We make robot hands in small numbers and sell them through dealers to research laboratories and robot integrators.
These customers ask for a left and a right hand, sold as a pair, that copy an operator's gloved hands on two robot arms.

1. Five human-like fingers on each hand. Every finger must close on its own. The thumb must bend, and also swing from beside the palm to face the fingers.
2. At most 225 mm from wrist face to longest fingertip, with a palm at most 95 mm wide. The wrist may be 55 mm across, not counting its connector.
3. At most 700 g a hand, with everything that joins it to the arm.
4. Each movement goes from fully open to fully closed within 1 s with an empty hand.
5. Lift 0.5 kg at the tip of one straight finger and 0.8 kg at the tip of the thumb.
6. Carry a 10 kg load on one finger, with the handle near the finger's root.
7. Hold a grip for minutes without overheating, and keep it when the stop button cuts the supply.
8. Fit an arm flange to ISO 9409-1-31.5-4-M5. The arm gives each hand 24 V, 48 W at most, and a CAN bus, in one four-contact M8 A-coded plug (IEC 61076-2-104).
9. Use is in dry indoor rooms. The hands are never washed.
10. A dealer must be able to take a hand off its arm from outside with ordinary keys, and to disconnect any motor or board without soldering.
11. We plan 200 pairs a year. This is a premium product: function comes before price, but small lots must pay.
12. We are a precision machining shop. We can't pay for large production moulds; small hand-loaded ones are acceptable. Two fitters build everything, so parts must locate themselves, and left and right should share what they can.

---

**What the brief asks of the joints**

Heights are from the wrist face. Two loads settle most sizes: 5 N at a straight fingertip, which a motor must lift, and 98 N near a finger's root, which the structure must bear without current.

1. **Six motors for eleven joints.** Four fingers, thumb bend and thumb swing must move separately, so each hand needs six drives. A motor in every joint would allow more grips, but the 36 mm gear motor is longer than the 29 mm first finger segment. The outer joints therefore follow through bars. In a finger, two parallel bars bend the middle joint 94° while the knuckle turns 90°.

2. **Links instead of tendons.** Tendons would save room, but they only pull, and they stretch and need retensioning at the dealer's. A pinned brass link pushes and pulls. Two small torsion springs at each middle joint take up the play.

**Fitting four drives above the thumb**

3. **Motor beside screw.** Fingers stand 20 mm apart, which leaves 4.6 mm between the 15.4 mm tips and gives a palm 85.6 mm wide. With motor and screw in line, the index motor would reach down to 36 mm, through the thumb's recess at 44 to 68 mm. So the motor stands behind its screw, and two spur gears, 14:24, join them at the bottom.

4. **A screw that locks.** A ball screw would waste less power, but a load would drive it back, so it would need a brake. A plain M3.5 × 0.6 screw has a lead angle of atan(0.6 / (π × 3.2)) = 3.4°. At a friction of 0.15 the friction angle is 9.8°, so it holds without current. The price is an efficiency of about 25 %, and 0.9 s for the 15.1 mm stroke, which leaves little for load. A No. 6-32 UNC thread would take 0.68 s, but at 4.7° it is more easily driven back (check 7).

5. **Motor size.** The 12 mm coreless motor gives 2.5 mN m continuously and 6.2 mN m at its current limit.
   - Peak pull: 6.2 × 6.86 × 0.855 / (1.6 × tan 13.2°) = 97 N.
   - Peak knuckle torque on a straight finger, after guide loss and spring: 97 × 0.89 × 8.3 − 8 = 0.7 N m. The continuous figure is 0.27 N m.
   - Because the outer joint moves too, the fingertip load acts on 62 + 0.925 × 33 = 92.5 mm. So 0.5 kg needs 0.45 N m.

   The motor lifts on its peak rating, then the screw holds. A motor that did this continuously would be larger, and the 15 mm bays leave only 1.5 mm beside a 12 mm can.

6. **Keeping the nut straight.** The finger's rod pulls 4.5 mm beside the screw, which would cock a free nut. The brass nut slides on two hardened 2 mm rods that lie in the line of the pull.

**A thumb that carries its own motor**

7. **Bend.** The drive sits inside the thumb, so only a lead crosses the swing joint. The finger's 36 mm motor would run into the base pivot; a 32 mm one fits. It is weaker, so it has a 10:1 head, and 1:1 gears. It gives 0.72 N m at peak; 0.8 kg needs 7.85 × 76.6 mm = 0.60 N m. A milled 7075 frame carries both pivots, and the printed halves only cover it and grip the lead.

8. **Swing.** The finger's screw, link and crank are used again, laid on their side. Motor, screw, nut guide and both shaft bushes sit in one milled carrier, so the fitters have nothing to align.

**Carrying 10 kg to the arm**

9. **Thrust.** On a straight finger, 98 N lies 25 mm from the knuckle, and the link holds it on an 8.2 mm lever: 98 × 25 / 8.2 = 300 N on the screw. Each wall has an F3-8M thrust bearing on both sides, rated 590 N static. A lock nut draws out the end play.

10. **A metal spine.** Load-bearing shells would save a part, but the seam, finger slots and thumb window interrupt them. A 6 mm plate of 7075 ties the finger frame and thumb carrier to the wrist cup. At its upper foot screws it sees 98 N × 122 mm over about 120 mm³, or 100 MPa, well under the alloy's yield of about 480 MPa. Frame and carrier each have one dowel in a hole and one in a slot, so small errors in dowel distance don't jam them.

11. **The wrist.** Bolting the hand straight to the flange would put the bolts behind the electronics. An adapter goes onto the arm first; the cup slides over it and its key, and five radial M3 screws draw it down. The hook load asks 14.8 N m / (40 + 20 mm) = 250 N of the screw on the palm's side. Its grip, at 1.1 N m, is estimated at 360 N.

**Power and moving leads**

12. A round wrist board holds the fuse, surge clamp and 12 V converter. The control board in the heel of the palm holds the bridges, current limits and CAN. The model has both boards with their sockets and terminal block, but not these circuits yet. Each motor has one lead with a keyed plug. Only the thumb's lead moves: it is gripped in the thumb and on the cup, and lies in a loose loop between.

**Making 200 pairs**

- Frame, spine, carrier, bracket and first finger segments: aluminium, mostly milled. The frame is 6061, the others 7075; the spine starts as a laser-cut plate.
- Screws and gears: 42CrMo4, bought tempered, so nothing distorts after cutting.
- Nuts and bushes: brass, which runs well on steel.
- Shells, thumb casing and finger cores: printed PA12, which needs no mould. Walls are 2 mm over most of the shell.
- Fingertips: silicone moulded over the printed cores, keyed through a hole. Palm pads: moulded NBR, glued in recesses.
- Bought: gear motors, thrust bearings, dowel pins, screws, connectors.
- Only shells, pads, frame, spine, carrier and thumb bracket are handed.

**Order of assembly**

1. Screw the spine to the cup and press in the dowels for frame and carrier.
2. Build each finger on its base with nut, screw and inner bearing. Set it in the frame, then add motor, outer bearing, gears and lock nut.
3. Build the thumb on its bracket and run it into the carrier.
4. Screw carrier and frame to the spine.
5. Clamp the thumb's lead, fit the boards and inlet, and plug in.
6. Close the shells with four M2 screws.
7. Bolt the adapter to the arm, push the hand on, and tighten the radial screws.

For service, the radial screws free the hand and the shell screws open it.

**Check against the brief**

1. Separate movements: met, six drives.
2. Size: met. 202.4 mm long, palm 85.6 mm, wrist just under 50 mm.
3. Mass: to be tested. The pieces add up to about 595 g with adapter and plug; the boards' circuits and the four M5 flange screws come on top.
4. Speed: to be tested. By calculation 0.87 to 0.97 s. The thumb must be timed, since a rotor 3 % slower than the assumed 11500 rpm would already take it past 1 s. A loaded hand is slower.
5. Tip loads: met by calculation, at peak torque only; the thumb has only about a fifth in hand, and a tenth while all six motors are at their limits. This assumes a thread friction of 0.15; at 0.20 even its full peak torque would no longer lift 0.8 kg, so the thumb's lift must be tested. Continuously, a straight fingertip presses with 0.27 / 0.0925 = 2.9 N.
6. 10 kg on one finger: to be tested. Bearing, spine and wrist screws have margin; the knuckle base's two M2 screws need a proof load. A straight finger's tip bears far less, an estimated 30 N.
7. Heat while gripping: met by design, since the controller is to switch a stalled motor off and the screw holds; only the electronics' 0.6 W and the converter's own loss remain. Holding without current: to be tested. By calculation all six screws lock down to a friction of 0.6 / (π × 3.2) × cos 30° = 0.05; a No. 6-32 thread would already slip at about 0.07. Greased threads under vibration may come near such figures, and a slip could drop 10 kg on someone's foot. Before release a hand that carries 10 kg must therefore be shaken without current.
8. Interfaces: flange met, with four M5 screws on a 31.5 mm circle. Plug met: one four-contact M8 A-coded inlet takes 24 V and CAN. Power still open. All six bridges at their limits would take 3.75 A × 12 V = 45 W, which leaves only 3 W for converter loss and electronics, and a 90 % converter alone loses 5 W. The controller therefore holds the six currents together to 3.4 A, or 40.8 W. With 0.6 W for the electronics, the hand draws 41.4 / 0.9 = 46 W of its 48 W. The 90 % is assumed, and below 41.4 / 48 = 86 % the hand would draw too much. A converter must therefore be chosen and the power measured at the plug, or the 3.4 A lowered. With all six at their limits, each then pulls about a tenth less.
9. Dry rooms: met. The linkages are open and would not stand washing.
10. Service: met for removal and disconnection. Changing a whole finger also means freeing a lock nut set in strong thread locker.
11. Volume suits these processes; price not costed. Whether small lots pay can't be said until the pieces are costed, which must come before the first lot.
12. Tooling and sharing: met. Only small moulds are needed, dowels place frame and carrier, and eight kinds of piece are handed.

Two further trade-offs: position is counted at the motors, so joint play goes unseen, and grip force is judged from motor current because there are no touch sensors.

design.py (build123d, millimetres) builds the pieces and their assembly, and ends with product, the parts list, where each made piece names the folder of its shop programs. Its other words: bodies: what moves as one, the first standing still; joins: how the copies of a body hold; joints: a tree, each at 0 in the pose drawn; stops: copies that meet at the end of a range; loops: pins that close a linkage; couples: gears, screws, belts and cables; springs: their two ends; cables: drawn only; order: each copy with the way it comes from, and how far; show: about six seconds of the product at work; stands: false if it is held, hung or bolted down; mounted: what a wall, door or bench holds; yearly: how many are made in a year; spec: the ratings, loads, sizes and flows of such a product; drives: what moves each axis; tools: tool points with their payload. Part 1 of 3:

FILE: design.py
"""A left and a right five-finger robot hand: six geared coreless motors drive the eleven joints of each."""

import functools
import math
from bisect import bisect
from collections import defaultdict
from itertools import accumulate

from build123d import *


# Palm pieces are drawn for the right hand: x toward the thumb, y toward the back, z up from the wrist face.
# Finger and thumb pieces lie with their side profile in XY; their joints bend about Z.

RIGHT, LEFT = 1, -1
STANDS = {"right": (RIGHT, (71, 34.5), 0), "left": (LEFT, (-71, -35), 35)}  # side, place of the wrist, heading
FINGERS = {"index": (30, 0), "middle": (10, 2), "ring": (-10, -0.5), "little": (-30, -3.5)}  # x, rise of the knuckle
POSE = {  # degrees from fully open
    "right": {"index": 0, "middle": 0, "ring": 0, "little": 0, "swing": 0, "thumb": 9},
    "left": {"index": 2, "middle": 8, "ring": 6, "little": 7, "swing": 42, "thumb": 38},
}
KNUCKLE_RANGE, SWING_RANGE, THUMB_RANGE = 90, 90, 50  # an empty fist ends a few degrees sooner, with the soft tips on the palm pad

# Threads and pins
PITCH = {1.6: 0.35, 2: 0.4, 2.5: 0.45, 3: 0.5, 3.5: 0.6, 8: 1}  # 3.5 is the lead screws' thread, which locks itself down to a friction of 0.05
CLEARANCE = {1.6: 1.8, 2: 2.2, 2.5: 2.7, 3: 3.2, 5: 5.5}
SUNK_HEAD = {1.6: 3, 2: 4.48, 2.5: 5.6, 3: 6.72}  # ISO 10642; the smallest ISO 7046
PRESS = 0.02
PIN, PIN_RUN = 2, 2.05  # the reamed holes that hold a pivot pin and that run on it; the pin is PRESS oversize
LEAD_IN, BUSH_EDGE = 0.3, 0.2  # the smaller on thin bushes

# The drive that all six axes have: gear motor, two spur gears, and a lead screw with a thrust bearing on each side of its wall
PALM_STACK, THUMB_STACK = (9, 24, 3), (11.5, 19, 1.5)  # lengths of gearhead, can and encoder
PALM_POWER, THUMB_POWER = (4, 0.9, 2.5, 6.2), (10, 0.8, 1.8, 3.7)  # the head's ratio and efficiency; the rotor's mN m without pause and at its bridge's limit
MOTOR_L, THUMB_MOTOR_L, CAN_D, GEARHEAD_D, MOTOR_EDGE = sum(PALM_STACK), sum(THUMB_STACK), 12, 10, 0.25
ROTOR_RPM, MESH_EFFICIENCY, THREAD_FRICTION, THREAD_ANGLE = 11500, 0.95, 0.15, 60  # the speed is that with an empty hand
PILOT_D, PILOT_L, MOTOR_HOLES, MOTOR_THREAD_L = 4, 0.8, 7.5, 2.6
SHAFT, SHAFT_RUN, SHAFT_L, SHAFT_FLAT = 3, 3.02, 5.1, 1.1
MODULE, GEAR_W, GEAR_GAP, BACKLASH = 0.5, 2.5, 0.3, 0.05
GEARS = {"Finger pinion": (14, 0.3), "Finger gear": (24, -0.3), "Swing pinion": (18, 0), "Swing gear": (30, 0), "Spur gear": (19, 0)}  # teeth, profile shift
FINGER_GEARS, SWING_GEARS, THUMB_GEARS = ("Finger pinion", "Finger gear"), ("Swing pinion", "Swing gear"), ("Spur gear", "Spur gear")  # on the motor, on the screw
CENTRES, SWING_CENTRES, THUMB_CENTRES = (MODULE * sum(GEARS[gear][0] for gear in pair) / 2 for pair in (FINGER_GEARS, SWING_GEARS, THUMB_GEARS))
THRUST_D, THRUST_H, THRUST_WASHER, THRUST_BORE, THRUST_ROOM = 8, 3.5, 1, 3.2, 8.6  # F3-8M
SCREW_D, SCREW_ROOT, SCREW_L, THUMB_SCREW_L, COLLAR_D, COLLAR_T, RUN_OUT, CENTRE_D = 3.5, 2.5, 26.5, 19, 6, 0.8, 1.3, 1
WALL_T, MOTOR_WALL, SCREW_BUSH_D, SCREW_BUSH_L, JOURNAL_RUN, LOCK_NUT = 3, 2, 4.5, 2.8, 3.04, (5.5, 1.5)
LEAD, GEAR_FLAT = PITCH[SCREW_D], SHAFT_FLAT + 0.02
WALL_END = THRUST_H + WALL_T  # this and the next three: from the face of the screw's collar, away from its thread
GEAR_AT = WALL_END + THRUST_H
MOTOR_AT, LOCK_AT = GEAR_AT - GEAR_GAP - MOTOR_WALL, GEAR_AT + GEAR_W
SCREW_END, LOCK_THREAD = LOCK_AT + 2, 2.6

# Finger linkage, from the knuckle: X toward the back, Y up
KNUCKLE_Y, KNUCKLE_Z = -5, 129
MIDDLE_JOINT, CRANK_PIN = (-3.5, 29), (-7, 8)
BAR_ROOT, BAR_TIP = (1.5, 5), (-4.4, 2.4)  # on the base; on the outer segment, from the middle joint
BAR_L = math.dist(BAR_ROOT, (MIDDLE_JOINT[0] + BAR_TIP[0], MIDDLE_JOINT[1] + BAR_TIP[1]))
BAR_T, BAR_EYE, BAR_HALF, BAR_BOW, BAR_BOW_AT, BAR_LEAD_IN = 1.2, 2.2, 1.3, 0.9, 22.5, 0.2
LINK_L, LINK_R, LINK_W, LINK_TAPER, LINK_SLOT, LINK_SLOT_L, OIL_HOLE, OIL_HOLE_AT = 7, 2.2, 6.2, 30, 3.1, 2.6, 1.2, 4.3
FINGER_PINS, ROD_X, SCREW_X = [(0, 0), CRANK_PIN, MIDDLE_JOINT], -8.1, -3.6
MOTOR_X = SCREW_X + CENTRES

# First segment
FINGER_W, ROOT_SLOT, TOP_SLOT, EDGE_R = 14, 6.4, 10.8, 1
ROOT_R, EAR_R, CHEEK_R, FRONT_X = 6, 2.6, 3.7, -9.6
HORN, PIN_HOLLOW = (2.8, 31.3, 1.4), (-17.9, -3, -12)  # circles: the point of each cheek, and the hollow that clears the ends of the link's pin
BRIDGE, TUNNEL, TUNNEL_W, CORNER_R, BACK_WALL_TOP = (12, 19), (-7.4, 2.4), 7.6, 2.1, 23
FLUTE_WIDTHS, FLUTE_PITCH, FLUTE_FIRST, FLUTE_L, FLUTE_ANGLE, FLUTE_DEPTH = (1.5, 1, 1, 1, 1, 1), 3.4, (-0.3, 6.4), 8, 38, 0.3
HOOK_LOAD_AT = (-8.2, 25, FINGER_W / 2 - EDGE_R)  # where a handle lies on it

# Outer segment and its soft tip, from the middle joint. Rows: along, half width, front, back, fullness of front and back
TONGUE_W, TONGUE_R, LUG_R = 3.6, 3.6, 2.6
OUTER_ROWS = [(4.2, 6, -5.5, 5.6, 3, 3.4), (10, 6.5, -6.2, 5.8, 2.8, 3.2), (16, 6.5, -6.6, 5.3, 2.7, 3), (21, 6.7, -7.6, 4.5, 2.6, 3), (25.5, 7.4, -9.5, 3.5, 2.4, 2.8), (30, 7.7, -10.8, 2.2, 2.4, 2.8),
              (34.5, 7.6, -11.4, 0.4, 2.4, 2.8), (38.2, 6.7, -11.4, -1.6, 2.4, 2.7), (40.8, 4.9, -10.8, -3.6, 2.3, 2.5), (42, 2.8, -9.6, -5.4, 2.2, 2.2), (42.4, 0.6, -8.1, -7.1, 2, 2)]
TIP_SEAM, TIP_KEY, TIP_KEY_D = 21, (-4.2, 30), 3
SPIGOT_ROWS = [(19, 4.4, -4.8, 2.8, 3, 3), (25.5, 4.8, -6.8, 1.4, 3, 3), (32, 5, -8.4, -0.4, 3, 3), (37.5, 3.8, -8.8, -3.4, 3, 3)]
BONE_BLADE, BONE_GLUE = [(0.6, 16.5, 2), (-1.4, 16.5, 2), (-5.6, 8.2, -2)], 0.1
OUTER_RELIEF = [(-12, 0), (0, 0), (0, 4.2), (-2, 7.2), (-12, 9)]  # room for the bars' eyes
BUSH_SPIGOT, BUSH_NECK, BUSH_FLANGE, BUSH_SPIGOT_L, BUSH_NECK_L, BUSH_FLANGE_L = 3.2, 4, 5.4, 1.7, 1.4, 2.15
SLEEVE_D, BUSH_BORE = 3.6, 2.06  # the bore closes a little as the bush is pressed in

# Torsion springs, which open each digit against its screw and so take up all play: wire, mean diameter, turns, legs
FINGER_SPRING, FINGER_SPRING_ANGLE, FINGER_SPRING_Z, FINGER_PRELOAD = (0.35, 6.5, 5, (9, 6)), 17, 3.15, 145
THUMB_SPRING, THUMB_SPRING_SLOT, THUMB_SPRING_WAY, THUMB_PRELOAD = (0.7, 4.7, 7.25, (6.8, 7)), 6.3, 130, 50  # preloads in degrees, with the digit open
COIL_GAP, SPRING_PLAY, LEG_ROOM_TOP = 0.02, 0.3, 7.2

# Knuckle base and finger drive, from the knuckle
BASE_W, COLUMN_W, COLUMN_TOP, COLUMN, COLUMN_SHOULDERS, COLUMN_R = 12, 6.2, -3, (-5.75, 6), (-8.4, -6), 2
BASE_BOTTOM, GUIDE_TOP, BASE_FRONT, BASE_FACE, BASE_END, BASE_HEEL, NOSE, NOSE_R = -20, -16.2, -12.1, 3.4, 12.5, (-1, 2.2), (6, -9.2), 2
LUG_BOTTOM, LUG_TOP, LUG_CORNER, BASE_SCREWS, BASE_SLOPE = -13.7, -9.9, 4.5, (9, 2.7), (5.5, 1.4)
BASE_HUB_R, BASE_EYE_R, UNDERCUT_R = 3.4, 2.3, 1.6
ROD_W, ROD_T, ROD_L, ROD_PLAY, RELIEF_D, RELIEF_AT = 3, 4.6, 21.1, 0.1, 1.6, (1.8, 1.25)
ROD_EDGE_R, ROD_ROUND_L, ROD_RUN_OUT = 1, 18, 1  # the rod's front is rounded so far down, and the rounding runs out on that radius
NUT_H, NUT_WALL, GUIDE_Z, GUIDE_L, GUIDE_RUN, GUIDE_SUNK = 9, 3.1, 3.7, 36, 2.08, 0.2  # the nut slides on two hardened rods
NUT_W = 2 * GUIDE_Z + ROD_T
COLLAR_Y = BASE_BOTTOM - 0.3 - SCREW_L

# The nuts of thumb and swing, from their pins: a body with two wings that slide in grooves
SLIDER_OFFSET, SLIDER_NOSE, SLIDER_W, SLIDER_H, SLIDER_THREAD, SLIDER_FIN, SLIDER_BORE = 4.6, 3, 6.4, 5.6, 10, 10, 3.7
THUMB_NUT_L, SWING_NUT_L, WING_SPAN, WING_T, WING_PLAY = 13, 22, 9, 3, 0.05
NECK_W, GROOVE_SPAN, GROOVE_W = SLIDER_W + ROD_PLAY, WING_SPAN + ROD_PLAY, WING_T + WING_PLAY

# Frame, spine and wrist
FRAME_FRONT, FRAME_STEP, FRAME_BACK, FRAME_HALF, RIB_W, RIB_STUB, WINDOW_R, STEP_R = -15.3, -7.4, 7.5, 35.5, 5, 3, 2.6, 4.1
RIBS = (20, 0, -20)
RIB_FRONT, MOTOR_POCKET = KNUCKLE_Y + BASE_FACE, KNUCKLE_Y + MOTOR_X - GEARHEAD_D / 2 - 0.2
CROSSBAR_H, CROSSBAR_SLOT, FRAME_CORNER, SLOT_PLAY = 4.5, 1, 3, 0.1
LEAD_NOTCH, LEAD_NOTCH_W, LEAD_NOTCH_DEPTH = 6.6, 1.6, 2
SPINE_T, FRAME_SCREWS, FRAME_DOWELS, DOWEL_DEPTH = 6, [(20, 79), (0, 96), (-20, 79)], [(20, 85), (-20, 85)], 3
DOWEL_SLOT_L, DOWEL_SLOT_DEPTH = 2.45, 3.5  # frame and thumb carrier are each placed by their first dowel; the second lies in a slot that points to the first, and only clocks them
SPINE_BACK, FOOT_X = FRAME_BACK + SPINE_T, 14.5
FOOT_SCREWS = [(k * FOOT_X, z) for k in (1, -1) for z in (26.3, 33.5)]
CUP_D, CUP_H, RECESS_D, RECESS_H, CUP_BORE, CUP_EDGE = 46.6, 18.5, 37, 14, 22, 0.5
BOARD_AIR, BOARD_AIR_D = 1, 36  # the ceiling stands so far off the wrist board, which lies on four bosses where it has no copper
SPINE_OUTLINE = [(8, 25, 3), (8, CUP_H, 0), (17.3, CUP_H, 0), (18.4, 25, 6), (20, 37, 6), (26, 46.8, 3), (26, 51, 3), (23.4, 58, 6), (23.4, 93.4, 3), (8, 93.4, 4), (4, 100, 3)]
SPINE_WINDOWS, SPINE_WINDOW_R = [((0, 37.5), 10, 15), ((0, 69), 16, 9), ((9.2, 83.5), 12, 10), ((-9.2, 83.5), 12, 10)], 3.5
CUP_LUG, CUP_LUG_FRONT, CUP_LUG_TOP = (11.2, 18.4), -1.5, 38.9
RADIAL_D, RADIAL_Z, RADIAL_HEAD_D, RADIAL_HOLE, RADIAL_THREAD, ACCESS_D, WRIST_BOARD_PCD = 3, 4.5, 46.1, 3.4, 6, 7.2, 29
RADIAL_ANGLES = (0, 71.5, 108.5, 180, 270)  # one to each side; at the back a pair, beside the inlet and the arm's dowel
RADIAL_DRAW = 0.1  # the countersinks lie so much above the threads, so that the heads draw the cup's shoulder onto the adapter
KEY_ANGLE, KEY_Z, KEY_DEPTH, KEY_SLOT = 290, 3.5, 3.5, (2.1, 5)  # a pin in the adapter's rim; width and height of its slot in the cup
INLET_Z, INLET_FLAT, INLET_SEAT, INLET_AF, INLET_HEAD, INLET_NOSE, INLET_TAIL, INLET_THREAD = 12.8, 22.5, 12, 10, 4, 7, 4.5, 6.7  # M8 A-coded, IEC 61076-2-104
PLUG_ELBOW, PLUG_TAIL, SHELL_HEAD_Y = 15, 18, 15.5
SHELL_SCREWS = [(20, 90, RIB_FRONT), (-20, 90, RIB_FRONT), (FOOT_X, 22, CUP_LUG_FRONT), (-FOOT_X, 22, CUP_LUG_FRONT)]  # x, z, y of the boss
SHELL_HOLE, SHELL_PASSAGE = 2.6, 2.4  # for these screws, ISO 273: coarse in the printed back shell, medium in spine, frame and cup

# Arm adapter, which lies inside the wrist cup: ISO 9409-1-31.5-4-M5, for four screws DIN 7984 M5 x 10, whose heads of 8.5 x 3.5 end under its top
ADAPTER_D, ADAPTER_PLAY, ADAPTER_Z, ADAPTER_BORE = 40.5, 0.04, (1.5, 7.5), 16
MOUNT_PCD, MOUNT_ANGLES, MOUNT_PILOT, MOUNT_DOWEL, MOUNT_DOWEL_ANGLE, MOUNT_HEAD = 31.5, (45, 135, 225, 315), 19.98, 5, 90, (9, 3.8)

# Boards
BOARD_T, BOARD_SIZE, BOARD_AT, BOARD_HOLES, BOARD_CORNER, STANDOFF_L, STANDOFF_AF = 1.6, (36, 41), (0, 46.2), [(x, y) for y in (-9.5, 17) for x in (-14, 14)], 2, 6, 4
BOARD_Y, BOARD_BOSS_D, BOARD_THREAD, WRIST_BOARD_D = CUP_LUG_FRONT - STANDOFF_L, 4, 4, 33
WIRE_BAY = (8, 14)  # a bay in the wrist board's edge for the inlet's wires: width, y of the middle of its round end
MOTOR_SOCKETS, MOTOR_SOCKET, PLUG_H = [(-11, 11.3), (-5.1, 17), (5.1, 17), (11, 11.3), (0, 11.3), (0, -17)], (8, 2.9, 4.3), 1.5  # JST SH, 6 poles: four fingers, swing, thumb
LINK_SOCKET, CONTROL_LINK_AT, WRIST_LINK_AT = (13.9, 4.5, 6), (0, -12), (0, 5.5)  # JST PH, 6 poles, on the boards' undersides
TERMINAL, TERMINAL_PITCH, TERMINAL_ENTRY, TERMINAL_AT = (10.6, 6.2, 8.5), 2.54, 2.6, (0, 0)

# Thumb swing: the finger's crank and link, laid on their side
SWING_AT, SWING_Z, THUMB_OPEN = (28, -12), 57.2, 7
SWING_SCREW_Y, SWING_COLLAR_X = SWING_AT[1] - ROD_X + SLIDER_OFFSET, -9.1
SWING_GEAR_ROOM = ((-26, SWING_Z), 15, 13)  # a bay in the spine's edge
SWING_BUSH_D, SWING_BUSH_L, SWING_FLANGE_D, SWING_FLANGE_W, SWING_SHAFT_L, SWING_SEAT = 5, 3.2, 7, 0.55, 18, SHAFT - PRESS  # it grips the hardened h6 shaft by 0.014 to 0.02
BRACKET_H, BRACKET_W, BRACKET_EYE_R = 11, 11, 2.4
CARRIER_LUGS = (SWING_Z - BRACKET_H / 2 - SWING_FLANGE_W - 0.05, SWING_Z + BRACKET_H / 2 + SWING_FLANGE_W + 0.05)
CARRIER_Z = (CARRIER_LUGS[0] - SWING_BUSH_L, CARRIER_LUGS[1] + SWING_BUSH_L)
CARRIER_FRONT, CARRIER_WEB, CARRIER_IN, CARRIER_OUT, CARRIER_LUG_R = -5.2, SWING_SCREW_Y + SLIDER_H / 2 + 0.2, 20, 29.6, 4.3
GUIDE_Z_RANGE, GUIDE_WAIST, GUIDE_END = (51.35, 63.5), (-7, 11), 18.6
CARRIER_FOOT, CARRIER_RIB, CARRIER_BLOCK, CARRIER_CORNERS, MOTOR_WALL_BOTTOM = 44.6, (2.5, -7.5), (26, -0.5), (-12.6, 1), 42.2
BEARING_WINDOW = (4.6, 11)
CARRIER_SCREWS, CARRIER_DOWELS, CARRIER_THREAD, SWING_STOP = [(14, 64.1), (-14, 64.1), (22.6, 47.7)], [(-3, SWING_Z), (20.5, SWING_Z - 2)], 6.7, (27.1, SWING_Z + 2)

# Thumb bracket, from the thumb's base joint: X outward, Y up
THUMB_AT = (14, 50)  # from the swing axis and the wrist face
BRACKET_HUB_R, SWING_HUB_R, CLEVIS_W, CLEVIS_FLOOR, CLEVIS_END, CRANK_FLOOR = 3, 5.2, 6.4, 7.4, -9.7, 4.4
BRACKET_TAIL, BRACKET_RELIEF, CHANNEL_W, CHANNEL_ROOF = ((-8.4, -6.6), -5.3), (2.3, 4.6), 7.6, -2.8
THUMB_EAR, THUMB_BAR_ROOT = (-5.9, 11.6), (-2.3, 4.3)

# Thumb body, from its base joint: X along, Y toward the pad
THUMB_JOINT, THUMB_BAR_TIP = (46, 3.5), (-2, -4.5)
THUMB_ROWS = [(-5, 9.4, -8.6, 3, 4, 4), (0, 10, -10.6, 6.4, 4, 4), (9, 10, -11.4, 10.4, 4, 3.6), (17, 10, -11.8, 12.8, 4, 3.6), (25, 10, -11.8, 14, 4, 3.6),
              (36, 10, -11.3, 13.2, 4, 3.6), (44, 10, -9.9, 12.3, 4, 3.6), (51, 10, -8.6, 11, 4, 3.6)]
CASING_TOP, CASING_SLOPE, CASING_FLAT = 11.8, 4, 11.6  # the flat on the pad's side, between two bevels: its Y at the casing's end, its fall in degrees, its width
CASING_END, CASING_IN, CASING_CHEEK_R, CASING_HUB_R, CASING_BOSS_R, NEST_PLAY, LINK_ROOM = 43.3, 8.2, 4, 4.6, 2.1, 0.3, 4.3
CASING_PILOT = 1.3  # for a thread-forming screw of 1.6
CASING_SIDE = [(-4.5, 2), (-3.6, -14), (CASING_END, -14), (CASING_END, 16), (4, 16)]
BRACKET_ROOM = [(-9, -8), (4.1, -8), (4.1, 1), (10.5, 1), (10.5, 20), (-9, 20)]
BAR_ROOM = [(-9, 1), (0, 1), (36, -3.2), (40, -4), (60, -4), (60, 4.2), (42, 4.2), (38, 2), (8, 5.8), (6, 9), (-9, 9)]
LINK_WINDOW = [(0, 5), (24, 5), (24, 9), (19, 12), (17.5, 20), (0, 20)]
THUMB_SCREW_Y, THUMB_COLLAR_X = 5.6, 27.9
THUMB_MOTOR_Y, THUMB_ROD_Y = THUMB_SCREW_Y - THUMB_CENTRES, THUMB_SCREW_Y + SLIDER_OFFSET
CHEEK_IN, CHEEK_OUT, PIVOT_EYE_R, STOP_SLOT_W, STOP_RIM_R, RAILS, RAIL_BOTTOM = 5.55, 6.75, 3.3, 2.2, 2.3, (9.1, 26.7), 1.4
CHEEK_TOP, CHEEK_BOTTOM = [(35.5, 9.9, 2), (31, 9.9, 2), (26.5, 8.6, 3), (7.5, 8.6, 3)], [(5.5, -1, 3), (27.5, -1, 2.1), (31.5, -7, 1.5), (38.6, -7, 1.5), (41.4, 0.2, 2.1)]
THUMB_BAR_T, THUMB_BAR_Z, THUMB_BAR_HALF = 1.2, 6.8, 1.5
PIVOT_D, PIVOT_RUN, PIVOT_THREAD, SINK_ROOM = 3.45, 3.5, 4, 4
PIVOT_HEAD_Z, CASING_SCREW, CASING_SCREW_Z = 9.7, (24.5, 11.2), 5.4

# Thumb end segment and its soft tip, from the outer joint
THUMB_TIP_ROWS = [(-2.3, 10, -13.3, 7, 3.8, 3.2), (4, 10.4, -13.2, 7.2, 3.8, 2.8), (9, 10.6, -13.4, 6.6, 3.8, 2.4), (15, 10, -13.7, 4, 3.6, 2.3), (20, 8.4, -13.8, -0.2, 3.4, 2.2),
                  (23.6, 5.8, -13.4, -4.8, 3, 2.2), (25.2, 3, -12.4, -8, 2.4, 2.2), (25.7, 0.6, -10.9, -9.9, 2, 2)]
THUMB_SEAM, THUMB_KEY, THUMB_KEY_D = 6, (12.5, -5), 4
THUMB_SPIGOT_ROWS = [(4.5, 7.4, -10.6, 3.8, 3, 3), (10.5, 7.4, -10.3, 2.8, 3, 2.6), (16, 6.4, -9.8, 0, 3, 2.4), (22, 3.6, -9.4, -5.6, 3, 2.4)]
THUMB_TONGUE, THUMB_END_RELIEF, THUMB_EYE_ROOM = [(3.4, -8, 2), (4, 0, 1.6), (0, 0, 3.2)], [(-9, 0), (3.4, 0), (6.1, 10.3), (-9, 12)], 3
THUMB_LUG_R, THUMB_TONGUE_W = 1.9, 2 * (CHEEK_IN - NEST_PLAY)  # the tongue runs between the frame's cheeks as printed
NAIL_ROOT, NAIL_SLOPE, NAIL_GROOVES, NAIL_GROOVE_R = (THUMB_SEAM, -12.6), 4.5, (7, 10.5), 0.5  # the flat nail: where it starts, its rise in degrees, and how far along it the grooves lie

# Shells and pads. Rows: height, half width, palm, back, fullness of palm and back
SKIN_ROWS = [(0, 24.5, -24.5, 24.5, 2, 2), (10, 24.5, -24.5, 24.5, 2, 2), (18, 24.8, -24.5, 24.5, 2.15, 2.1), (27, 26.8, -24.2, 22.6, 2.6, 2.5), (39, 31.4, -23.6, 20, 3, 3.1),
             (54, 37.4, -23.2, 18.2, 3.2, 3.6), (72, 41.6, -23.2, 17.1, 3.3, 3.9), (90, 42.8, -23, 16.6, 3.7, 4), (105, 41.6, -22.4, 15.8, 4.2, 4), (116, 40, -21, 14.3, 4.4, 4), (128, 37, -18.2, 11.8, 4.4, 3.8)]
WALL, TOP_WALL, SPLIT_Y, LAP, LAP_PLAY, SEAT_BAND, SEAT_PLAY = 2, 1.5, -0.5, 1.6, 0.1, 18.8, 0.2
PALM_RIB_W, PALM_RIB_Z, PALM_RIB_PLAY, BACKING, BACKING_END = 1.8, (75.5, 113), 0.05, 1.5, -14.5
CROWN = [(-26, 114.6), (-20, 116.9), (-13.6, 118.8), (-5, 121), (4, 121.5), (11, 120.8), (18, 117.4)]  # y, z of the top between the fingers
CROWN_FLAT, CROWN_BLEND, FINGER_SLOT, COLUMN_SLOT = 8.2, 2, (11, -17.2, -9), (7, 1.6)
NOTCH_X, NOTCH_Z, NOTCH_BACK, NOTCH_WINDOW, NOTCH_FLARE, NOTCH_WALL = 16.5, (44.4, 67.7), -14.4, 20, ((34.5, 67.7), (46, 79)), 1.3
GUARD_X, GUARD_Z, GUARD_BEVEL, GUARD_WALL, GUARD_SUNK = (32, 38.5), (66.8, 74.7), 2.4, 1, 0.8  # the trough that shuts the index finger's gears off from the thumb's window
SHELL_WAY = [(0, 9.5), (2, 4), (0, 2.2), (12, 28)]  # moves away from the thumb and forward that take the palm shell off
BOSS_D, INSERT_D, INSERT_L, POST_D = 6, 3, 4, 7
PAD_PROUD, PAD_RECESS, PAD_GLUE, PAD_PLAY = 0.4, 0.8, 0.05, 0.15
PALM_PAD = [(-35, 70, 6), (-14, 71.5, 30), (10, 76, 40), (34, 79, 7), (36.5, 96, 40), (34, 114, 4), (10, 116, 60), (-34, 111, 4), (-38, 92, 40)]  # x, z, corner radius
HEEL_PAD = [(-19, 36, 7), (9, 35, 9), (11, 64.5, 9), (-10, 66.5, 40), (-33.5, 67, 2.5), (-27.5, 50, 40)]

# Leads, as points and directions
LEAD_D, RIBBON_T, CORE_D, CABLE_D, TWIST = 1.4, 1.2, 1.2, 4.6, 22
FINGER_LEAD = [(3.9, 4, -19.4, 0.6, 0.4, -0.6), (6.4, 6, -26, 0, 0, -1), (6.4, 6, -43.2, 0, 0, -1), (6.5, 1.6, -47.6, 0, -1, 0),
               (LEAD_NOTCH, -10.4, -47.6, 0, -1, 0), (LEAD_NOTCH, -14.8, -52, 0, 0, -1)]  # beside the finger's middle, y, and from its knuckle's height
FINGER_LEAD_ENDS = {-30: [(-19.8, -16.8, 66.6, 0.8, -0.35, -0.5), (-14.6, -19.1, 61.1, 0.7, 0, -0.7)], -10: [(-4.8, -19.1, 67.6, -0.1, 0, -1)], 10: [(4.9, -19.1, 67.6, 0.1, 0, -1)],
                    30: [(19.4, -16.2, 71.6, -1, -0.3, -0.2), (12.4, -19.1, 62, -0.3, 0, -1)]}  # by the finger's x
SWING_LEAD = [(23.6, -3.8, 40.6, 0, -1, -0.25), (19.4, -11, 39.6, -0.8, -0.6, 0), (9, -17.8, 41.6, -0.8, -0.3, 0.45), (0, -19.1, 53.1, 0, 0, 1)]
CABLE_WAYS = {"left": [(40.5, 56.6), (66, 91.5), (89.5, 126), (114, 159), (142, 185)], "right": [(32, 62), (20, 110), (0, 165), (-24, 215)]}
BUS_WAYS = {"left": [(34, 40), (48, 36), (70, 22), (91, 10), (117, 8), (144, 6), (167, 12), (188, 25)]}

# The thumb's lead is gripped in the thumb's casing and on the wrist cup; the 88 between lie free, in a loop that rolls
THUMB_LEAD_D, THUMB_LEAD_Y, LINER_D, LINER_L, LINER_SEAT = 1.2, -8, 2.8, 3, 2.4  # each grip squeezes a slit silicone liner
GRIP_MOUTH, GRIP_RISE, GRIP_WALL, GRIP_ROOT = (-1.6, -5.7), 31, 1, (3, 2.6)  # the casing's jaw, from the thumb's base joint
CLAMP_Y, CLAMP_SCREW_Y, CLAMP_LEAD_Y, CLAMP_W, CLAMP_H, CLAMP_SEAT, CLAMP_HEEL = (-19.8, -9.2), -13.3, -17.3, 6.6, 3.6, 2.6, 1.5
CLAMP_LEAD_Z = CUP_H + LINER_SEAT / 2
CHANNEL_LEAD = {"right": ((-4.5, -4.9, 0), (-1, 0.2, 0)), "left": ((-5, -5.7, 0.7), (-1, 0.1, 0.2))}
THUMB_LOOP = [(16, -11.7, 47.9, -1, 0.05, 0.15), (3, -11.7, 48.8, -1, -0.05, -0.1), (-10.3, -12.7, 43.4, -0.7, -0.15, -0.7), (-14.9, -15, 33, 0, -0.2, -1), (-10.6, -16.8, 23.3, 0.7, -0.1, -0.7),
              (-LINER_L / 2, CLAMP_LEAD_Y, CLAMP_LEAD_Z, 1, 0, 0), (LINER_L, CLAMP_LEAD_Y, CLAMP_LEAD_Z, 1, 0, 0), (8.8, -18.2, 24.5, 0, -0.15, 1), (4.2, -19.1, 29.2, -1, 0, 0)]


# ---------------------------------------------------------------- sketches, holes and lofts

def turned(p, degrees):
    c, s = math.cos(math.radians(degrees)), math.sin(math.radians(degrees))
    return p[0] * c - p[1] * s, p[0] * s + p[1] * c


def plus(p, q):
    return p[0] + q[0], p[1] + q[1]


def heading(p, q=(0, 0)):
    """Direction of p as seen from q."""
    return math.degrees(math.atan2(p[1] - q[1], p[0] - q[0]))


def joined(corners):
    """A face from (start, middle, end) of each corner: an arc, or one point; straight lines run between."""
    edges = []
    for (a, m, b), (c, _, _) in zip(corners, corners[1:] + corners[:1]):
        if math.dist(a, b) > 1e-6:
            edges.append(Edge.make_three_point_arc(a, m, b))
        if math.dist(b, c) > 1e-6:
            edges.append(Edge.make_line(b, c))
    face = Face(Wire(edges))
    return face if face.normal_at().Z > 0 else -face


def belt(*circles):
    """The outline of a belt laid anticlockwise round circles (x, y, r); r = 0 is a corner, r < 0 a hollow."""
    ways = [heading(b, a) - 90 + math.degrees(math.asin((a[2] - b[2]) / math.dist(a[:2], b[:2]))) for a, b in zip(circles, circles[1:] + circles[:1])]
    corners = []
    for (x, y, r), come, go in zip(circles, ways[-1:] + ways, ways):
        sweep = (go - come) % 360 if r > 0 else -((come - go) % 360)
        corners.append([plus((x, y), turned((r, 0), come + sweep * f)) for f in (0, 0.5, 1)])
    return joined(corners)


def outline(*points):
    """A polygon of (x, y), or (x, y, r) where the corner is rounded."""
    corners = []
    for a, p, b in zip(points[-1:] + points, points, points[1:] + points[:1]):
        r, come = p[2] if len(p) > 2 else 0, heading(p, a)
        bend = (heading(b, p) - come + 180) % 360 - 180
        r = math.copysign(r, bend)
        centre = plus(p, turned((-r * math.tan(math.radians(bend / 2)), r), come))
        corners.append([plus(centre, turned((0, -r), come + bend * f)) for f in (0, 0.5, 1)])
    return joined(corners)


def rounded(x, y, r):
    """A rectangle between these bounds, with round corners."""
    return outline((x[0], y[0], r), (x[1], y[0], r), (x[1], y[1], r), (x[0], y[1], r))


def tip_radius(teeth, shift):
    return MODULE * (teeth / 2 + 1 + shift)


def gear_outline(teeth, shift):
    """Involute teeth of 20 degrees, the first on +X."""
    pitch, tip, angle = MODULE * teeth / 2, tip_radius(teeth, shift), math.radians(20)
    base, root, thickness = pitch * math.cos(angle), tip - 2.25 * MODULE, MODULE * (math.pi / 2 + 2 * shift * math.tan(angle)) - BACKLASH
    involute = lambda a: math.tan(a) - a
    half = lambda r: math.degrees(thickness / (2 * pitch) + involute(angle) - involute(math.acos(min(base / r, 1))))
    flank = (base, (2 * base + tip) / 3, tip)
    corners = []
    for k in range(teeth):
        at = lambda r, side: turned((r, 0), 360 * k / teeth + side * half(r))
        corners += [[at(root, -1)] * 3, [at(r, -1) for r in flank], [at(r, 1) for r in flank[::-1]], [at(root, 1)] * 3]
    return joined(corners)


def spun(*profile):
    """A solid of revolution about Z from (radius, z), closed along the axis."""
    points = [(0, profile[0][1]), *profile, (0, profile[-1][1])]
    points = [p for p, q in zip(points, [None] + points) if p != q]
    return Solid.revolve(Face(Wire.make_polygon([(r, 0, z) for r, z in points])), 360, Axis.Z)


def through(d, length, lead=LEAD_IN):
    """A hole down from z = 0, with a lead-in."""
    return spun((d / 2 + lead, 0), (d / 2, -lead), (d / 2, -length))


def eased(d, length, lead=LEAD_IN):
    """A hole down from z = 0, with a lead-in at each end."""
    return spun((d / 2 + lead, 0), (d / 2, -lead), (d / 2, lead - length), (d / 2 + lead, -length))


def tapped(d, depth):
    """A blind thread, drilled two pitches deeper."""
    core, floor = (d - PITCH[d]) / 2, -depth - 2 * PITCH[d]
    return spun((d / 2, 0), (d / 2, -depth), (core, -depth), (core, floor), (0, floor - 0.36 * core))


def sunk(d, length, above=0, room=0, bore=0):
    """Clearance for a countersunk screw whose head ends at z = 0; the way to it may be room across, and the hole bore."""
    head, r = SUNK_HEAD[d] / 2 + 0.02, (bore or CLEARANCE[d]) / 2
    mouth = max(head, room / 2)
    return spun((mouth, above), (mouth, mouth - head), (r, r - head), (r, -length))


def facing(at, way):
    """A place whose Z looks along way."""
    return Location(Plane(at, z_dir=way))


def section(x, half, low, high, n_low, n_high):
    """A superellipse across X: n = 2 is an ellipse, 4 is full."""
    mid, edges = (low + high) / 2, []
    for rise, n in ((high - mid, n_high), (low - mid, n_low)):
        turns = [k * math.pi / 400 for k in range(401)]
        fine = [Vector(x, half * math.copysign(abs(math.cos(t)) ** (2 / n), math.cos(t)), mid + rise * (abs(math.sin(t)) ** (2 / n) if 0 < k < 400 else 0)) for k, t in enumerate(turns)]
        run = [0, *accumulate((b - a).length for a, b in zip(fine, fine[1:]))]
        spots = [(bisect(run, s := run[-1] * k / 12) - 1, s) for k in range(1, 12)]
        points = [fine[0], *(fine[i] + (fine[i + 1] - fine[i]) * ((s - run[i]) / (run[i + 1] - run[i])) for i, s in spots), fine[-1]]
        ways = [Vector(0, 0, math.copysign(run[-1] / 12, way * rise)) for way in (1, -1)]
        edges.append(Edge.make_spline(points, ways, parameters=list(range(13)), scale=False))
    return Wire(edges)


def even(rows, count=20):
    """Rows at even steps, on curves that pass through the given ones and never overshoot them."""
    steps = [math.hypot(b[0] - a[0], max(abs(v - u) for u, v in zip(a[1:4], b[1:4]))) for a, b in zip(rows, rows[1:])]
    rates = [[(v - u) / h for u, v in zip(a, b)] for a, b, h in zip(rows, rows[1:], steps)]
    slopes = [rates[0], *([2 * p * q / (p + q) if p * q > 0 else 0 for p, q in zip(a, b)] for a, b in zip(rates, rates[1:])), rates[-1]]
    out = []
    for i in range(count):
        s, k = i * sum(steps) / (count - 1), 0
        while k < len(steps) - 1 and s > steps[k]:
            s, k = s - steps[k], k + 1
        t, h = s / steps[k], steps[k]
        out.append([(1 + 2 * t) * (1 - t) ** 2 * a + t * (1 - t) ** 2 * h * p + t * t * (3 - 2 * t) * b + t * t * (t - 1) * h * q for a, b, p, q in zip(rows[k], rows[k + 1], slopes[k], slopes[k + 1])])
    return out


def body(rows, at, wall=0.0):
    """A smooth solid through the rows, along the X of plane at; with wall, so much smaller and open at its first end."""
    rows = [(x - (k == 0) * abs(wall), half - wall, low + wall, high - wall, *n) for k, (x, half, low, high, *n) in enumerate(even(rows))]
    return Solid.make_loft([at * section(*row) for row in rows])


UP_THE_PALM = Plane((0, 0, 0), x_dir=(0, 0, 1), z_dir=(0, 1, 0))
UP_THE_FINGER = Plane((0, 0, 0), x_dir=(0, 1, 0), z_dir=(1, 0, 0))
ALONG_THE_THUMB = Plane((0, 0, 0), x_dir=(1, 0, 0), z_dir=(0, 1, 0))
SIDEWAYS = Location(Plane.YZ)
FAR = 150


def block(x=(-FAR, FAR), y=(-FAR, FAR), z=(-FAR, FAR)):
    """All that lies between the given bounds."""
    return Solid.make_box(x[1] - x[0], y[1] - y[0], z[1] - z[0], Plane((x[0], y[0], z[0])))


def about(width, middle=0):
    return middle - width / 2, middle + width / 2


def across(y):
    """The plane of constant y, with x to the right and z up; it looks toward the palm."""
    return Plane.XZ.offset(-y)


def handed(part, side):
    return part if side == RIGHT else mirror(part, Plane.YZ)


# ---------------------------------------------------------------- finger

def make_first_segment():
    """An open channel: fork at the knuckle, bridge over the bars, cheeks at the middle joint."""
    with BuildPart() as part:
        extrude(belt((0, 0, ROOT_R), HORN, (*MIDDLE_JOINT, CHEEK_R), (FRONT_X + CORNER_R, BRIDGE[1] - 1, CORNER_R), (*CRANK_PIN, EAR_R), PIN_HOLLOW), FINGER_W / 2, both=True)
        fillet([edge for face in part.faces().filter_by(Axis.Z) for edge in face.edges()], EDGE_R)
        root = outline((-FAR, -ROOT_SLOT / 2), (BRIDGE[0], -ROOT_SLOT / 2, CORNER_R), (BRIDGE[0], ROOT_SLOT / 2, CORNER_R), (-FAR, ROOT_SLOT / 2))
        extrude(Plane.YZ * root, FAR, both=True, mode=Mode.SUBTRACT)
        for start, floor in ((BRIDGE[1], TUNNEL[1]), (BACK_WALL_TOP, FAR)):
            top = outline((start, -TOP_SLOT / 2, CORNER_R), (FAR, -TOP_SLOT / 2), (FAR, TOP_SLOT / 2), (start, TOP_SLOT / 2, CORNER_R))
            extrude(Plane.YZ.offset(floor) * top, -2 * FAR, mode=Mode.SUBTRACT)
        extrude(across(BRIDGE[0] - CORNER_R) * rounded(TUNNEL, about(TUNNEL_W), CORNER_R), BRIDGE[0] - BRIDGE[1] - CORNER_R, mode=Mode.SUBTRACT)
        with Locations(*[(*p, FINGER_W / 2) for p in FINGER_PINS]):
            add(through(PIN, FINGER_W), mode=Mode.SUBTRACT)
        with BuildSketch(Plane.XY.offset(FINGER_W / 2), Plane.XY.offset(-FINGER_W / 2)):
            for at, width in flutes():
                with Locations(at):
                    SlotCenterToCenter(FLUTE_L, width, rotation=FLUTE_ANGLE)
        extrude(amount=FLUTE_DEPTH, both=True, mode=Mode.SUBTRACT)
    return part.part


def flutes():
    """The middle and the width of each."""
    return [(plus(FLUTE_FIRST, turned((k * FLUTE_PITCH, 0), heading(MIDDLE_JOINT))), width) for k, width in enumerate(FLUTE_WIDTHS)]


@functools.cache
def finger_skin():
    return body(OUTER_ROWS, UP_THE_FINGER)


@functools.cache
def finger_spigot():
    with BuildPart() as part:
        add(body(SPIGOT_ROWS, UP_THE_FINGER))
        with Locations(Location(TIP_KEY)):  # the soft tip keys through this hole
            Cylinder(TIP_KEY_D / 2, FAR, mode=Mode.SUBTRACT)
    return part.part


def bone_outline():
    return belt((0, 0, TONGUE_R), *BONE_BLADE, (*BAR_TIP, LUG_R))


def make_finger_bone():
    """The metal tongue of the middle joint, with the bars' lug; its blade is bonded into the outer segment."""
    with BuildPart() as part:
        extrude(bone_outline(), TONGUE_W / 2, both=True)
        for p, d in (((0, 0), BUSH_SPIGOT), (BAR_TIP, PIN)):
            with Locations((*p, TONGUE_W / 2)):
                add(eased(d, TONGUE_W), mode=Mode.SUBTRACT)
    return part.part


def finger_form():
    """The outside of outer segment and tip together."""
    with BuildPart() as part:
        add(finger_skin())
        extrude(outline(*OUTER_RELIEF), FAR, both=True, mode=Mode.SUBTRACT)
        wire, coil, _, legs = FINGER_SPRING
        shoulder = [turned(((coil + wire) / 2, y), FINGER_SPRING_ANGLE) for y in (0, legs[1] + SPRING_PLAY)]  # each spring's leg presses on it
        for k in (-1, 1):
            extrude(Plane.XY.offset(k * (FINGER_SPRING_Z - 0.2)) * outline(*shoulder, (OUTER_RELIEF[3][0], LEG_ROOM_TOP), (-3, 0)), k * FAR, mode=Mode.SUBTRACT)
    return part.part


def make_outer_segment():
    with BuildPart() as part:
        add(finger_form())
        add(block(y=(-FAR, TIP_SEAM)), mode=Mode.INTERSECT)
        add(finger_spigot())
        extrude(Face(bone_outline().outer_wire().offset_2d(BONE_GLUE)), TONGUE_W / 2 + BONE_GLUE, both=True, mode=Mode.SUBTRACT)
    return part.part


def make_fingertip():
    with BuildPart() as part:
        add(finger_skin())
        add(block(y=(TIP_SEAM, FAR)), mode=Mode.INTERSECT)
        add(finger_spigot(), mode=Mode.SUBTRACT)
    return part.part


def bar_outline(length, half, bow=0, bow_at=0):
    """Two eyes and a web, which may bow aside."""
    with BuildSketch() as sketch:
        with Locations((0, 0), (length, 0)):
            Circle(BAR_EYE)
        for a, b in (((0, 0), (bow_at, bow)), ((bow_at, bow), (length, 0))) if bow else (((0, 0), (length, 0)),):
            add(belt((*a, half), (*b, half)))
    return sketch.sketch


def make_bar(length, thickness, far_hole, *web):
    with BuildPart() as part:
        extrude(bar_outline(length, *web), thickness)
        for x, d in ((0, PIN_RUN), (length, far_hole)):
            with Locations((x, 0, thickness)):
                add(through(d, thickness, BAR_LEAD_IN), mode=Mode.SUBTRACT)
    return part.part


def make_coupling_bar():
    return make_bar(BAR_L, BAR_T, PIN_RUN, BAR_HALF, BAR_BOW, BAR_BOW_AT)


def make_root_link():
    """A fork on the nut's rod at the origin; its tapered head pulls the pin at LINK_L along X."""
    w, end = LINK_W / 2, turned((2 * LINK_R, 0), -LINK_TAPER)
    with BuildPart() as part:
        extrude(belt((0, 0, LINK_R), (LINK_L, 0, LINK_R)), w, both=True)
        add(block(x=(-FAR, LINK_SLOT_L), z=about(LINK_SLOT)), mode=Mode.SUBTRACT)
        for x, d in ((0, PIN), (LINK_L, PIN_RUN)):
            with Locations((x, 0, w)):
                add(through(d, LINK_W), mode=Mode.SUBTRACT)
        plan = outline((-FAR, -w), (LINK_L, -w), (LINK_L + end[0], -w - end[1]), (LINK_L + end[0], w + end[1]), (LINK_L, w), (-FAR, w))
        extrude(across(0) * plan, FAR, both=True, mode=Mode.INTERSECT)
        with Locations(facing((OIL_HOLE_AT, 0, 0), (0, 1, 0))):
            Hole(OIL_HOLE / 2)
    return part.part


def nut_plan():
    """Round the two guide rods and the screw."""
    return belt((SCREW_X - ROD_X, 0, NUT_WALL), (0, GUIDE_Z, ROD_T / 2), (0, -GUIDE_Z, ROD_T / 2))


def rod_rounding():
    """What is taken off the upper of the rod's two front edges."""
    x, top, r = -ROD_T / 2, ROD_W / 2, ROD_EDGE_R
    corner = outline((x - ROD_RUN_OUT, top - r), (x, top - r), (x, top, r), (x + r, top), (x + r, top + r), (x - ROD_RUN_OUT, top + r))
    with BuildPart() as part:
        extrude(across(-ROD_ROUND_L) * corner, -ROD_ROUND_L - ROD_T)
        revolve(across(-ROD_ROUND_L) * corner, Axis((x - ROD_RUN_OUT, -ROD_ROUND_L, 0), (0, 0, -1)), 90)
    return part.part


def make_nut_rod():
    """The lead screw's nut and the rod that it pulls, from the rod's pin."""
    bottom, r = -ROD_L - NUT_H, ROD_T / 2
    with BuildPart() as part:
        extrude(belt((0, 0, r), (-r, -ROD_L, 0), (r, -ROD_L, 0)), ROD_W / 2, both=True)
        add([rounding := rod_rounding(), rounding.mirror(Plane.XY)], mode=Mode.SUBTRACT)
        extrude(across(-ROD_L) * nut_plan(), NUT_H)
        with Locations((0, 0, ROD_W / 2)):
            add(through(PIN_RUN, ROD_W), mode=Mode.SUBTRACT)
        for x, z, d in ((SCREW_X - ROD_X, 0, SCREW_D), (0, GUIDE_Z, GUIDE_RUN), (0, -GUIDE_Z, GUIDE_RUN)):
            with Locations(facing((x, bottom, z), (0, -1, 0))):
                add(through(d, NUT_H), mode=Mode.SUBTRACT)
    return part.part


def rod_corners():
    return [(ROD_X + i * RELIEF_AT[0], k * RELIEF_AT[1]) for i in (-1, 1) for k in (-1, 1)]

def make_knuckle_base():
    """Carries the knuckle, the bars' pin and the nut's guide rods. The nut's rod passes through its nose and slides on its column; the nose is the stop at both ends."""
    (heel, rise), (front, back), (run, drop) = BASE_HEEL, COLUMN, BASE_SLOPE
    with BuildPart() as part:
        side = outline((BASE_FRONT, BASE_BOTTOM), (heel, BASE_BOTTOM), (heel + rise, BASE_BOTTOM + rise, UNDERCUT_R), (BASE_FACE, BASE_BOTTOM + rise), (BASE_FACE, LUG_BOTTOM),
                       (BASE_END, LUG_BOTTOM), (BASE_END, LUG_TOP), (front + run, LUG_TOP), (front, LUG_TOP - drop), (front, GUIDE_TOP), (BASE_FRONT, GUIDE_TOP))
        extrude(side, BASE_W / 2, both=True)
        with Locations((front, GUIDE_TOP + UNDERCUT_R)):
            Cylinder(UNDERCUT_R, FAR, mode=Mode.SUBTRACT)
        half = [(BASE_FRONT, NOSE[0] / 2, NOSE_R), (NOSE[1], BASE_W / 2, NOSE_R), (BASE_END, BASE_W / 2, LUG_CORNER)]
        extrude(across(0) * outline(*half, *[(x, -z, r) for x, z, r in half[::-1]]), FAR, both=True, mode=Mode.INTERSECT)
        post = belt((front, LUG_TOP - drop, 0), (back, LUG_TOP - drop, 0), (back - COLUMN_R, COLUMN_SHOULDERS[1], COLUMN_R), (*BAR_ROOT, BASE_EYE_R), (0, 0, BASE_HUB_R), (front + COLUMN_R, COLUMN_SHOULDERS[0], COLUMN_R))
        extrude(post, TONGUE_W / 2, both=True)
        extrude(post & block(y=(-FAR, COLUMN_TOP)), COLUMN_W / 2, both=True)
        for p, d in (((0, 0), SLEEVE_D), (BAR_ROOT, PIN)):
            with Locations((*p, TONGUE_W / 2)):
                add(through(d, TONGUE_W), mode=Mode.SUBTRACT)
        with BuildSketch(across(BASE_BOTTOM)):
            with Locations((ROD_X, 0)):
                Rectangle(ROD_T + ROD_PLAY, ROD_W + ROD_PLAY)
            with Locations(*rod_corners()):
                Circle(RELIEF_D / 2)
        extrude(amount=BASE_BOTTOM - GUIDE_TOP - 0.5, mode=Mode.SUBTRACT)
        with Locations(*[facing((ROD_X, BASE_BOTTOM, k * GUIDE_Z), (0, -1, 0)) for k in (-1, 1)]):
            add(through(PIN, GUIDE_TOP - BASE_BOTTOM), mode=Mode.SUBTRACT)
        with Locations(*[facing((BASE_SCREWS[0], LUG_TOP, k * BASE_SCREWS[1]), (0, 1, 0)) for k in (-1, 1)]):
            add(sunk(2, LUG_TOP - LUG_BOTTOM), mode=Mode.SUBTRACT)
    return part.part


def make_bush(profile, bore, lead=0.0):
    """A turned ring; the lead-in of its bore is at the profile's first end."""
    with BuildPart() as part:
        add(spun(*profile))
        with Locations(facing((0, 0, profile[0][1]), (0, 0, -1))):
            add(through(bore, FAR, lead), mode=Mode.SUBTRACT)
    return part.part


def sleeve_profile(seat, length):
    r = (seat + PRESS) / 2
    return [(r - BUSH_EDGE, 0), (r, BUSH_EDGE), (r, length - BUSH_EDGE), (r - BUSH_EDGE, length)]


def middle_bush_profile():
    r, top = (BUSH_SPIGOT + PRESS) / 2, BUSH_NECK_L + BUSH_FLANGE_L
    return [(r - BUSH_EDGE, -BUSH_SPIGOT_L), (r, BUSH_EDGE - BUSH_SPIGOT_L), (r, 0), (BUSH_NECK / 2, 0), (BUSH_NECK / 2, BUSH_NECK_L), (BUSH_FLANGE / 2, BUSH_NECK_L), (BUSH_FLANGE / 2, top - LEAD_IN), (BUSH_FLANGE / 2 - LEAD_IN, top)]


def make_knuckle_bush():
    return make_bush(sleeve_profile(SLEEVE_D, COLUMN_W), BUSH_BORE, BUSH_EDGE)


def make_middle_bush():
    """The pin meets one bush of a pair at its flange and the other at its spigot, so both ends have a lead-in."""
    profile = middle_bush_profile()
    with BuildPart() as part:
        add(spun(*profile))
        with Locations((0, 0, profile[-1][1])):
            add(eased(BUSH_BORE, profile[-1][1] - profile[0][1], BUSH_EDGE), mode=Mode.SUBTRACT)
    return part.part


def coil_height(wire, _, turns, *__):
    return turns * (wire + COIL_GAP) + wire


def make_torsion_spring(spring, wound=0.0):
    """Its first leg points along -Y from +X; the second is so many degrees further round than with the digit open."""
    (wire, coil, turns, legs), height = spring, coil_height(*spring)
    with BuildPart() as part:
        add(make_bush([((coil + wire + COIL_GAP) / 2, z) for z in (-COIL_GAP / 2, height + COIL_GAP / 2)], coil - wire - COIL_GAP))
        for angle, z, along, length in ((0, wire / 2, -1, legs[0]), (360 * turns + wound, height - wire / 2, 1, legs[1])):
            with Locations(Rot(0, 0, angle) * facing((coil / 2, 0, z), (0, along, 0))):
                add(spun((wire / 2, 0), (wire / 2, length)))
    return part.part


def make_finger_spring():
    return make_torsion_spring(FINGER_SPRING)


# ---------------------------------------------------------------- screw drive

def screw_profile(length):
    """From the collar's face: the thread rises above it, the journal lies below."""
    r, root, major, collar = SHAFT / 2, SCREW_ROOT / 2, SCREW_D / 2, COLLAR_D / 2
    return [(r - LEAD_IN, -SCREW_END), (r, LEAD_IN - SCREW_END), (r, 0), (collar, 0), (collar, COLLAR_T), (root, COLLAR_T), (root, COLLAR_T + RUN_OUT), (major, COLLAR_T + RUN_OUT),
            (major, length - major + root), (root, length)]


def make_lead_screw(length=SCREW_L):
    """A nut on the journal's M3 end draws gear and thrust bearings up to the collar until no play is left; the gear drives by the flat."""
    with BuildPart() as part:
        add(spun(*screw_profile(length)))
        with Locations((0, 0, length)):
            add(spun((CENTRE_D / 2, 0), (0, -CENTRE_D / 2)), mode=Mode.SUBTRACT)
        add(block(x=(SHAFT_FLAT, FAR), z=(-FAR, GEAR_GAP - GEAR_AT)), mode=Mode.SUBTRACT)
    return part.part


def make_screw_bush():
    return make_bush(sleeve_profile(SCREW_BUSH_D, SCREW_BUSH_L), JOURNAL_RUN, BUSH_EDGE)


def make_spur_gear(teeth, shift):
    """Its bore has a flat, as the motor's shaft and the screw's journal have."""
    with BuildPart() as part:
        extrude(gear_outline(teeth, shift), GEAR_W)
        with BuildSketch():
            Circle(SHAFT_RUN / 2)
            with Locations((GEAR_FLAT, 0)):
                Rectangle(SHAFT, 2 * SHAFT, align=(Align.MIN, Align.CENTER), mode=Mode.SUBTRACT)
        extrude(amount=GEAR_W, mode=Mode.SUBTRACT)
        with Locations(facing((0, 0, 0), (0, 0, -1))):
            add(spun((SHAFT_RUN / 2 + LEAD_IN, 0), (0, -SHAFT_RUN / 2 - LEAD_IN)), mode=Mode.SUBTRACT)
    return part.part


def make_slider(length):
    """The nut of thumb or swing, from its pin; the screw runs along X, below the blade."""
    axis, r = -SLIDER_OFFSET, ROD_T / 2
    with BuildPart() as part:
        extrude(belt((0, 0, r), (SLIDER_NOSE, -r, 0), (SLIDER_FIN, -r, 0), (SLIDER_FIN, axis + SLIDER_H / 2, 0)), ROD_W / 2, both=True)
        add(block((SLIDER_NOSE, length), about(SLIDER_H, axis), about(SLIDER_W)))
        add(block((SLIDER_NOSE, length), about(WING_T, axis), about(WING_SPAN)))
        with Locations((0, 0, ROD_W / 2)):
            add(through(PIN_RUN, ROD_W), mode=Mode.SUBTRACT)
        with Locations(facing((length, axis, 0), (1, 0, 0))):
            add(through(SCREW_D, length - SLIDER_NOSE), mode=Mode.SUBTRACT)
        if length > SLIDER_NOSE + SLIDER_THREAD:
            with Locations(facing((SLIDER_NOSE, axis, 0), (-1, 0, 0))):
                add(through(SLIDER_BORE, length - SLIDER_NOSE - SLIDER_THREAD, 0), mode=Mode.SUBTRACT)
    return part.part


# ---------------------------------------------------------------- frame, spine and wrist

def seat_z(rise, along=THRUST_H):
    """The height of what lies so far along a finger's drive."""
    return KNUCKLE_Z + rise + COLLAR_Y - along


def crossbar_z(rise):
    return KNUCKLE_Z + rise + LUG_BOTTOM


STUB_TOP = seat_z(max(rise for _, rise in FINGERS.values())) + RIB_STUB


def stepped(height, half=FRAME_HALF):
    """An edge across the frame that steps at each rib from one finger's height to the next."""
    ends = [(-half, 0), *((x + k * RIB_W / 2, STEP_R) for x in sorted(RIBS) for k in (-1, 1)), (half, 0)]
    return [(x, height(rise), r) for (x, r), rise in zip(ends, [rise for _, rise in sorted(FINGERS.values()) for _ in range(2)])]


def frame_bays():
    """For each finger: its x and rise, the sides of its window, and the x of its lead's notch."""
    ribs = sorted(RIBS)
    return [(x, rise, (a + RIB_W / 2, b - RIB_W / 2), x - math.copysign(LEAD_NOTCH, x)) for (x, rise), a, b in zip(sorted(FINGERS.values()), [-FAR] + ribs, ribs + [FAR])]


def frame_plan():
    return rounded((-FRAME_HALF, FRAME_HALF), (FRAME_FRONT, FRAME_BACK), FRAME_CORNER)


def dowel_slot_ends(first, second):
    """The centres of the two round ends of the second dowel's slot."""
    return [plus(second, turned((along, 0), heading(second, first))) for along in about(DOWEL_SLOT_L - PIN_RUN)]


def dowel_slot(dowels):
    return across(FRAME_BACK) * belt(*[(*end, PIN_RUN / 2) for end in dowel_slot_ends(*dowels)])


def make_frame(side):
    """A ladder: the lower bar seats four screws in front and their motors behind, the upper bar four knuckle bases."""
    screw, motor, slot = KNUCKLE_Y + SCREW_X, KNUCKLE_Y + MOTOR_X, (PILOT_D + SLOT_PLAY) / 2
    with BuildPart() as part:
        bottom, top = stepped(lambda rise: seat_z(rise, MOTOR_AT + MOTOR_WALL)), stepped(lambda rise: crossbar_z(rise) + CROSSBAR_SLOT)
        extrude(across(FRAME_BACK) * outline(*bottom, *top[::-1]), FRAME_BACK - FRAME_FRONT)
        extrude(frame_plan(), FAR, mode=Mode.INTERSECT)
        add(block(y=(-FAR, RIB_FRONT), z=(STUB_TOP, FAR)), mode=Mode.SUBTRACT)
        extrude(across(FRAME_STEP) * outline((FAR, 0), *stepped(lambda rise: seat_z(rise, WALL_END), FAR)[::-1], (-FAR, 0)), FAR, mode=Mode.SUBTRACT)
        for x, rise, sides, notch_x in frame_bays():
            wall, under, face, bottom, ceiling = *(seat_z(rise, along) for along in (THRUST_H, WALL_END, MOTOR_AT, MOTOR_AT + MOTOR_WALL)), crossbar_z(rise) - CROSSBAR_H
            extrude(across(0) * rounded(sides, (wall, ceiling), WINDOW_R), FAR, both=True, mode=Mode.SUBTRACT)
            extrude(across(MOTOR_POCKET) * rounded(sides, (face, ceiling), WINDOW_R), -FAR, mode=Mode.SUBTRACT)
            add(block(x=about(BASE_W + SLOT_PLAY, x), z=(crossbar_z(rise), FAR)), mode=Mode.SUBTRACT)
            extrude(Plane.XY.offset(under) * rounded(about(THRUST_ROOM, x), (-FAR, screw + THRUST_ROOM / 2 + NEST_PLAY), CORNER_R), -FAR, mode=Mode.SUBTRACT)
            extrude(Plane.XY.offset(face) * belt((x, motor, slot), (x, FAR, slot)), -MOTOR_WALL, mode=Mode.SUBTRACT)
            extrude(belt(*[(notch_x, y, LEAD_NOTCH_W / 2) for y in (FRAME_FRONT + LEAD_NOTCH_DEPTH - LEAD_NOTCH_W / 2, -FAR)]), FAR, mode=Mode.SUBTRACT)
            holes = [((x, screw, under), -1, through(SCREW_BUSH_D, WALL_T))] + [((x + k * MOTOR_HOLES / 2, motor, bottom), -1, sunk(1.6, MOTOR_WALL + 0.5)) for k in (-1, 1)]
            holes += [((x + k * GUIDE_Z, KNUCKLE_Y + ROD_X, wall), 1, through(PIN_RUN, WALL_T)) for k in (-1, 1)]
            holes += [((x + k * BASE_SCREWS[1], KNUCKLE_Y + BASE_SCREWS[0], crossbar_z(rise)), 1, through(2, CROSSBAR_H, 0)) for k in (-1, 1)]
            for at, up, hole in holes:
                with Locations(facing(at, (0, 0, up))):
                    add(hole, mode=Mode.SUBTRACT)
        depth = FRAME_BACK - RIB_FRONT
        for places, hole in ((FRAME_SCREWS, tapped(2.5, CARRIER_THREAD)), (FRAME_DOWELS[:1], through(PIN_RUN, depth)), (SHELL_SCREWS[:2], through(SHELL_PASSAGE, depth, 0))):
            with Locations(*[facing((x, FRAME_BACK, z), (0, 1, 0)) for x, z, *_ in places]):
                add(hole, mode=Mode.SUBTRACT)
        extrude(dowel_slot(FRAME_DOWELS), DOWEL_SLOT_DEPTH, mode=Mode.SUBTRACT)
        chamfer(part.edges(Select.LAST).group_by(Axis.Y)[-1], LEAD_IN)
    return handed(part.part, side)


def board_places():
    """The control board's holes: two over the wrist cup's lugs, then two over the thumb carrier."""
    return [plus(BOARD_AT, p) for p in BOARD_HOLES]
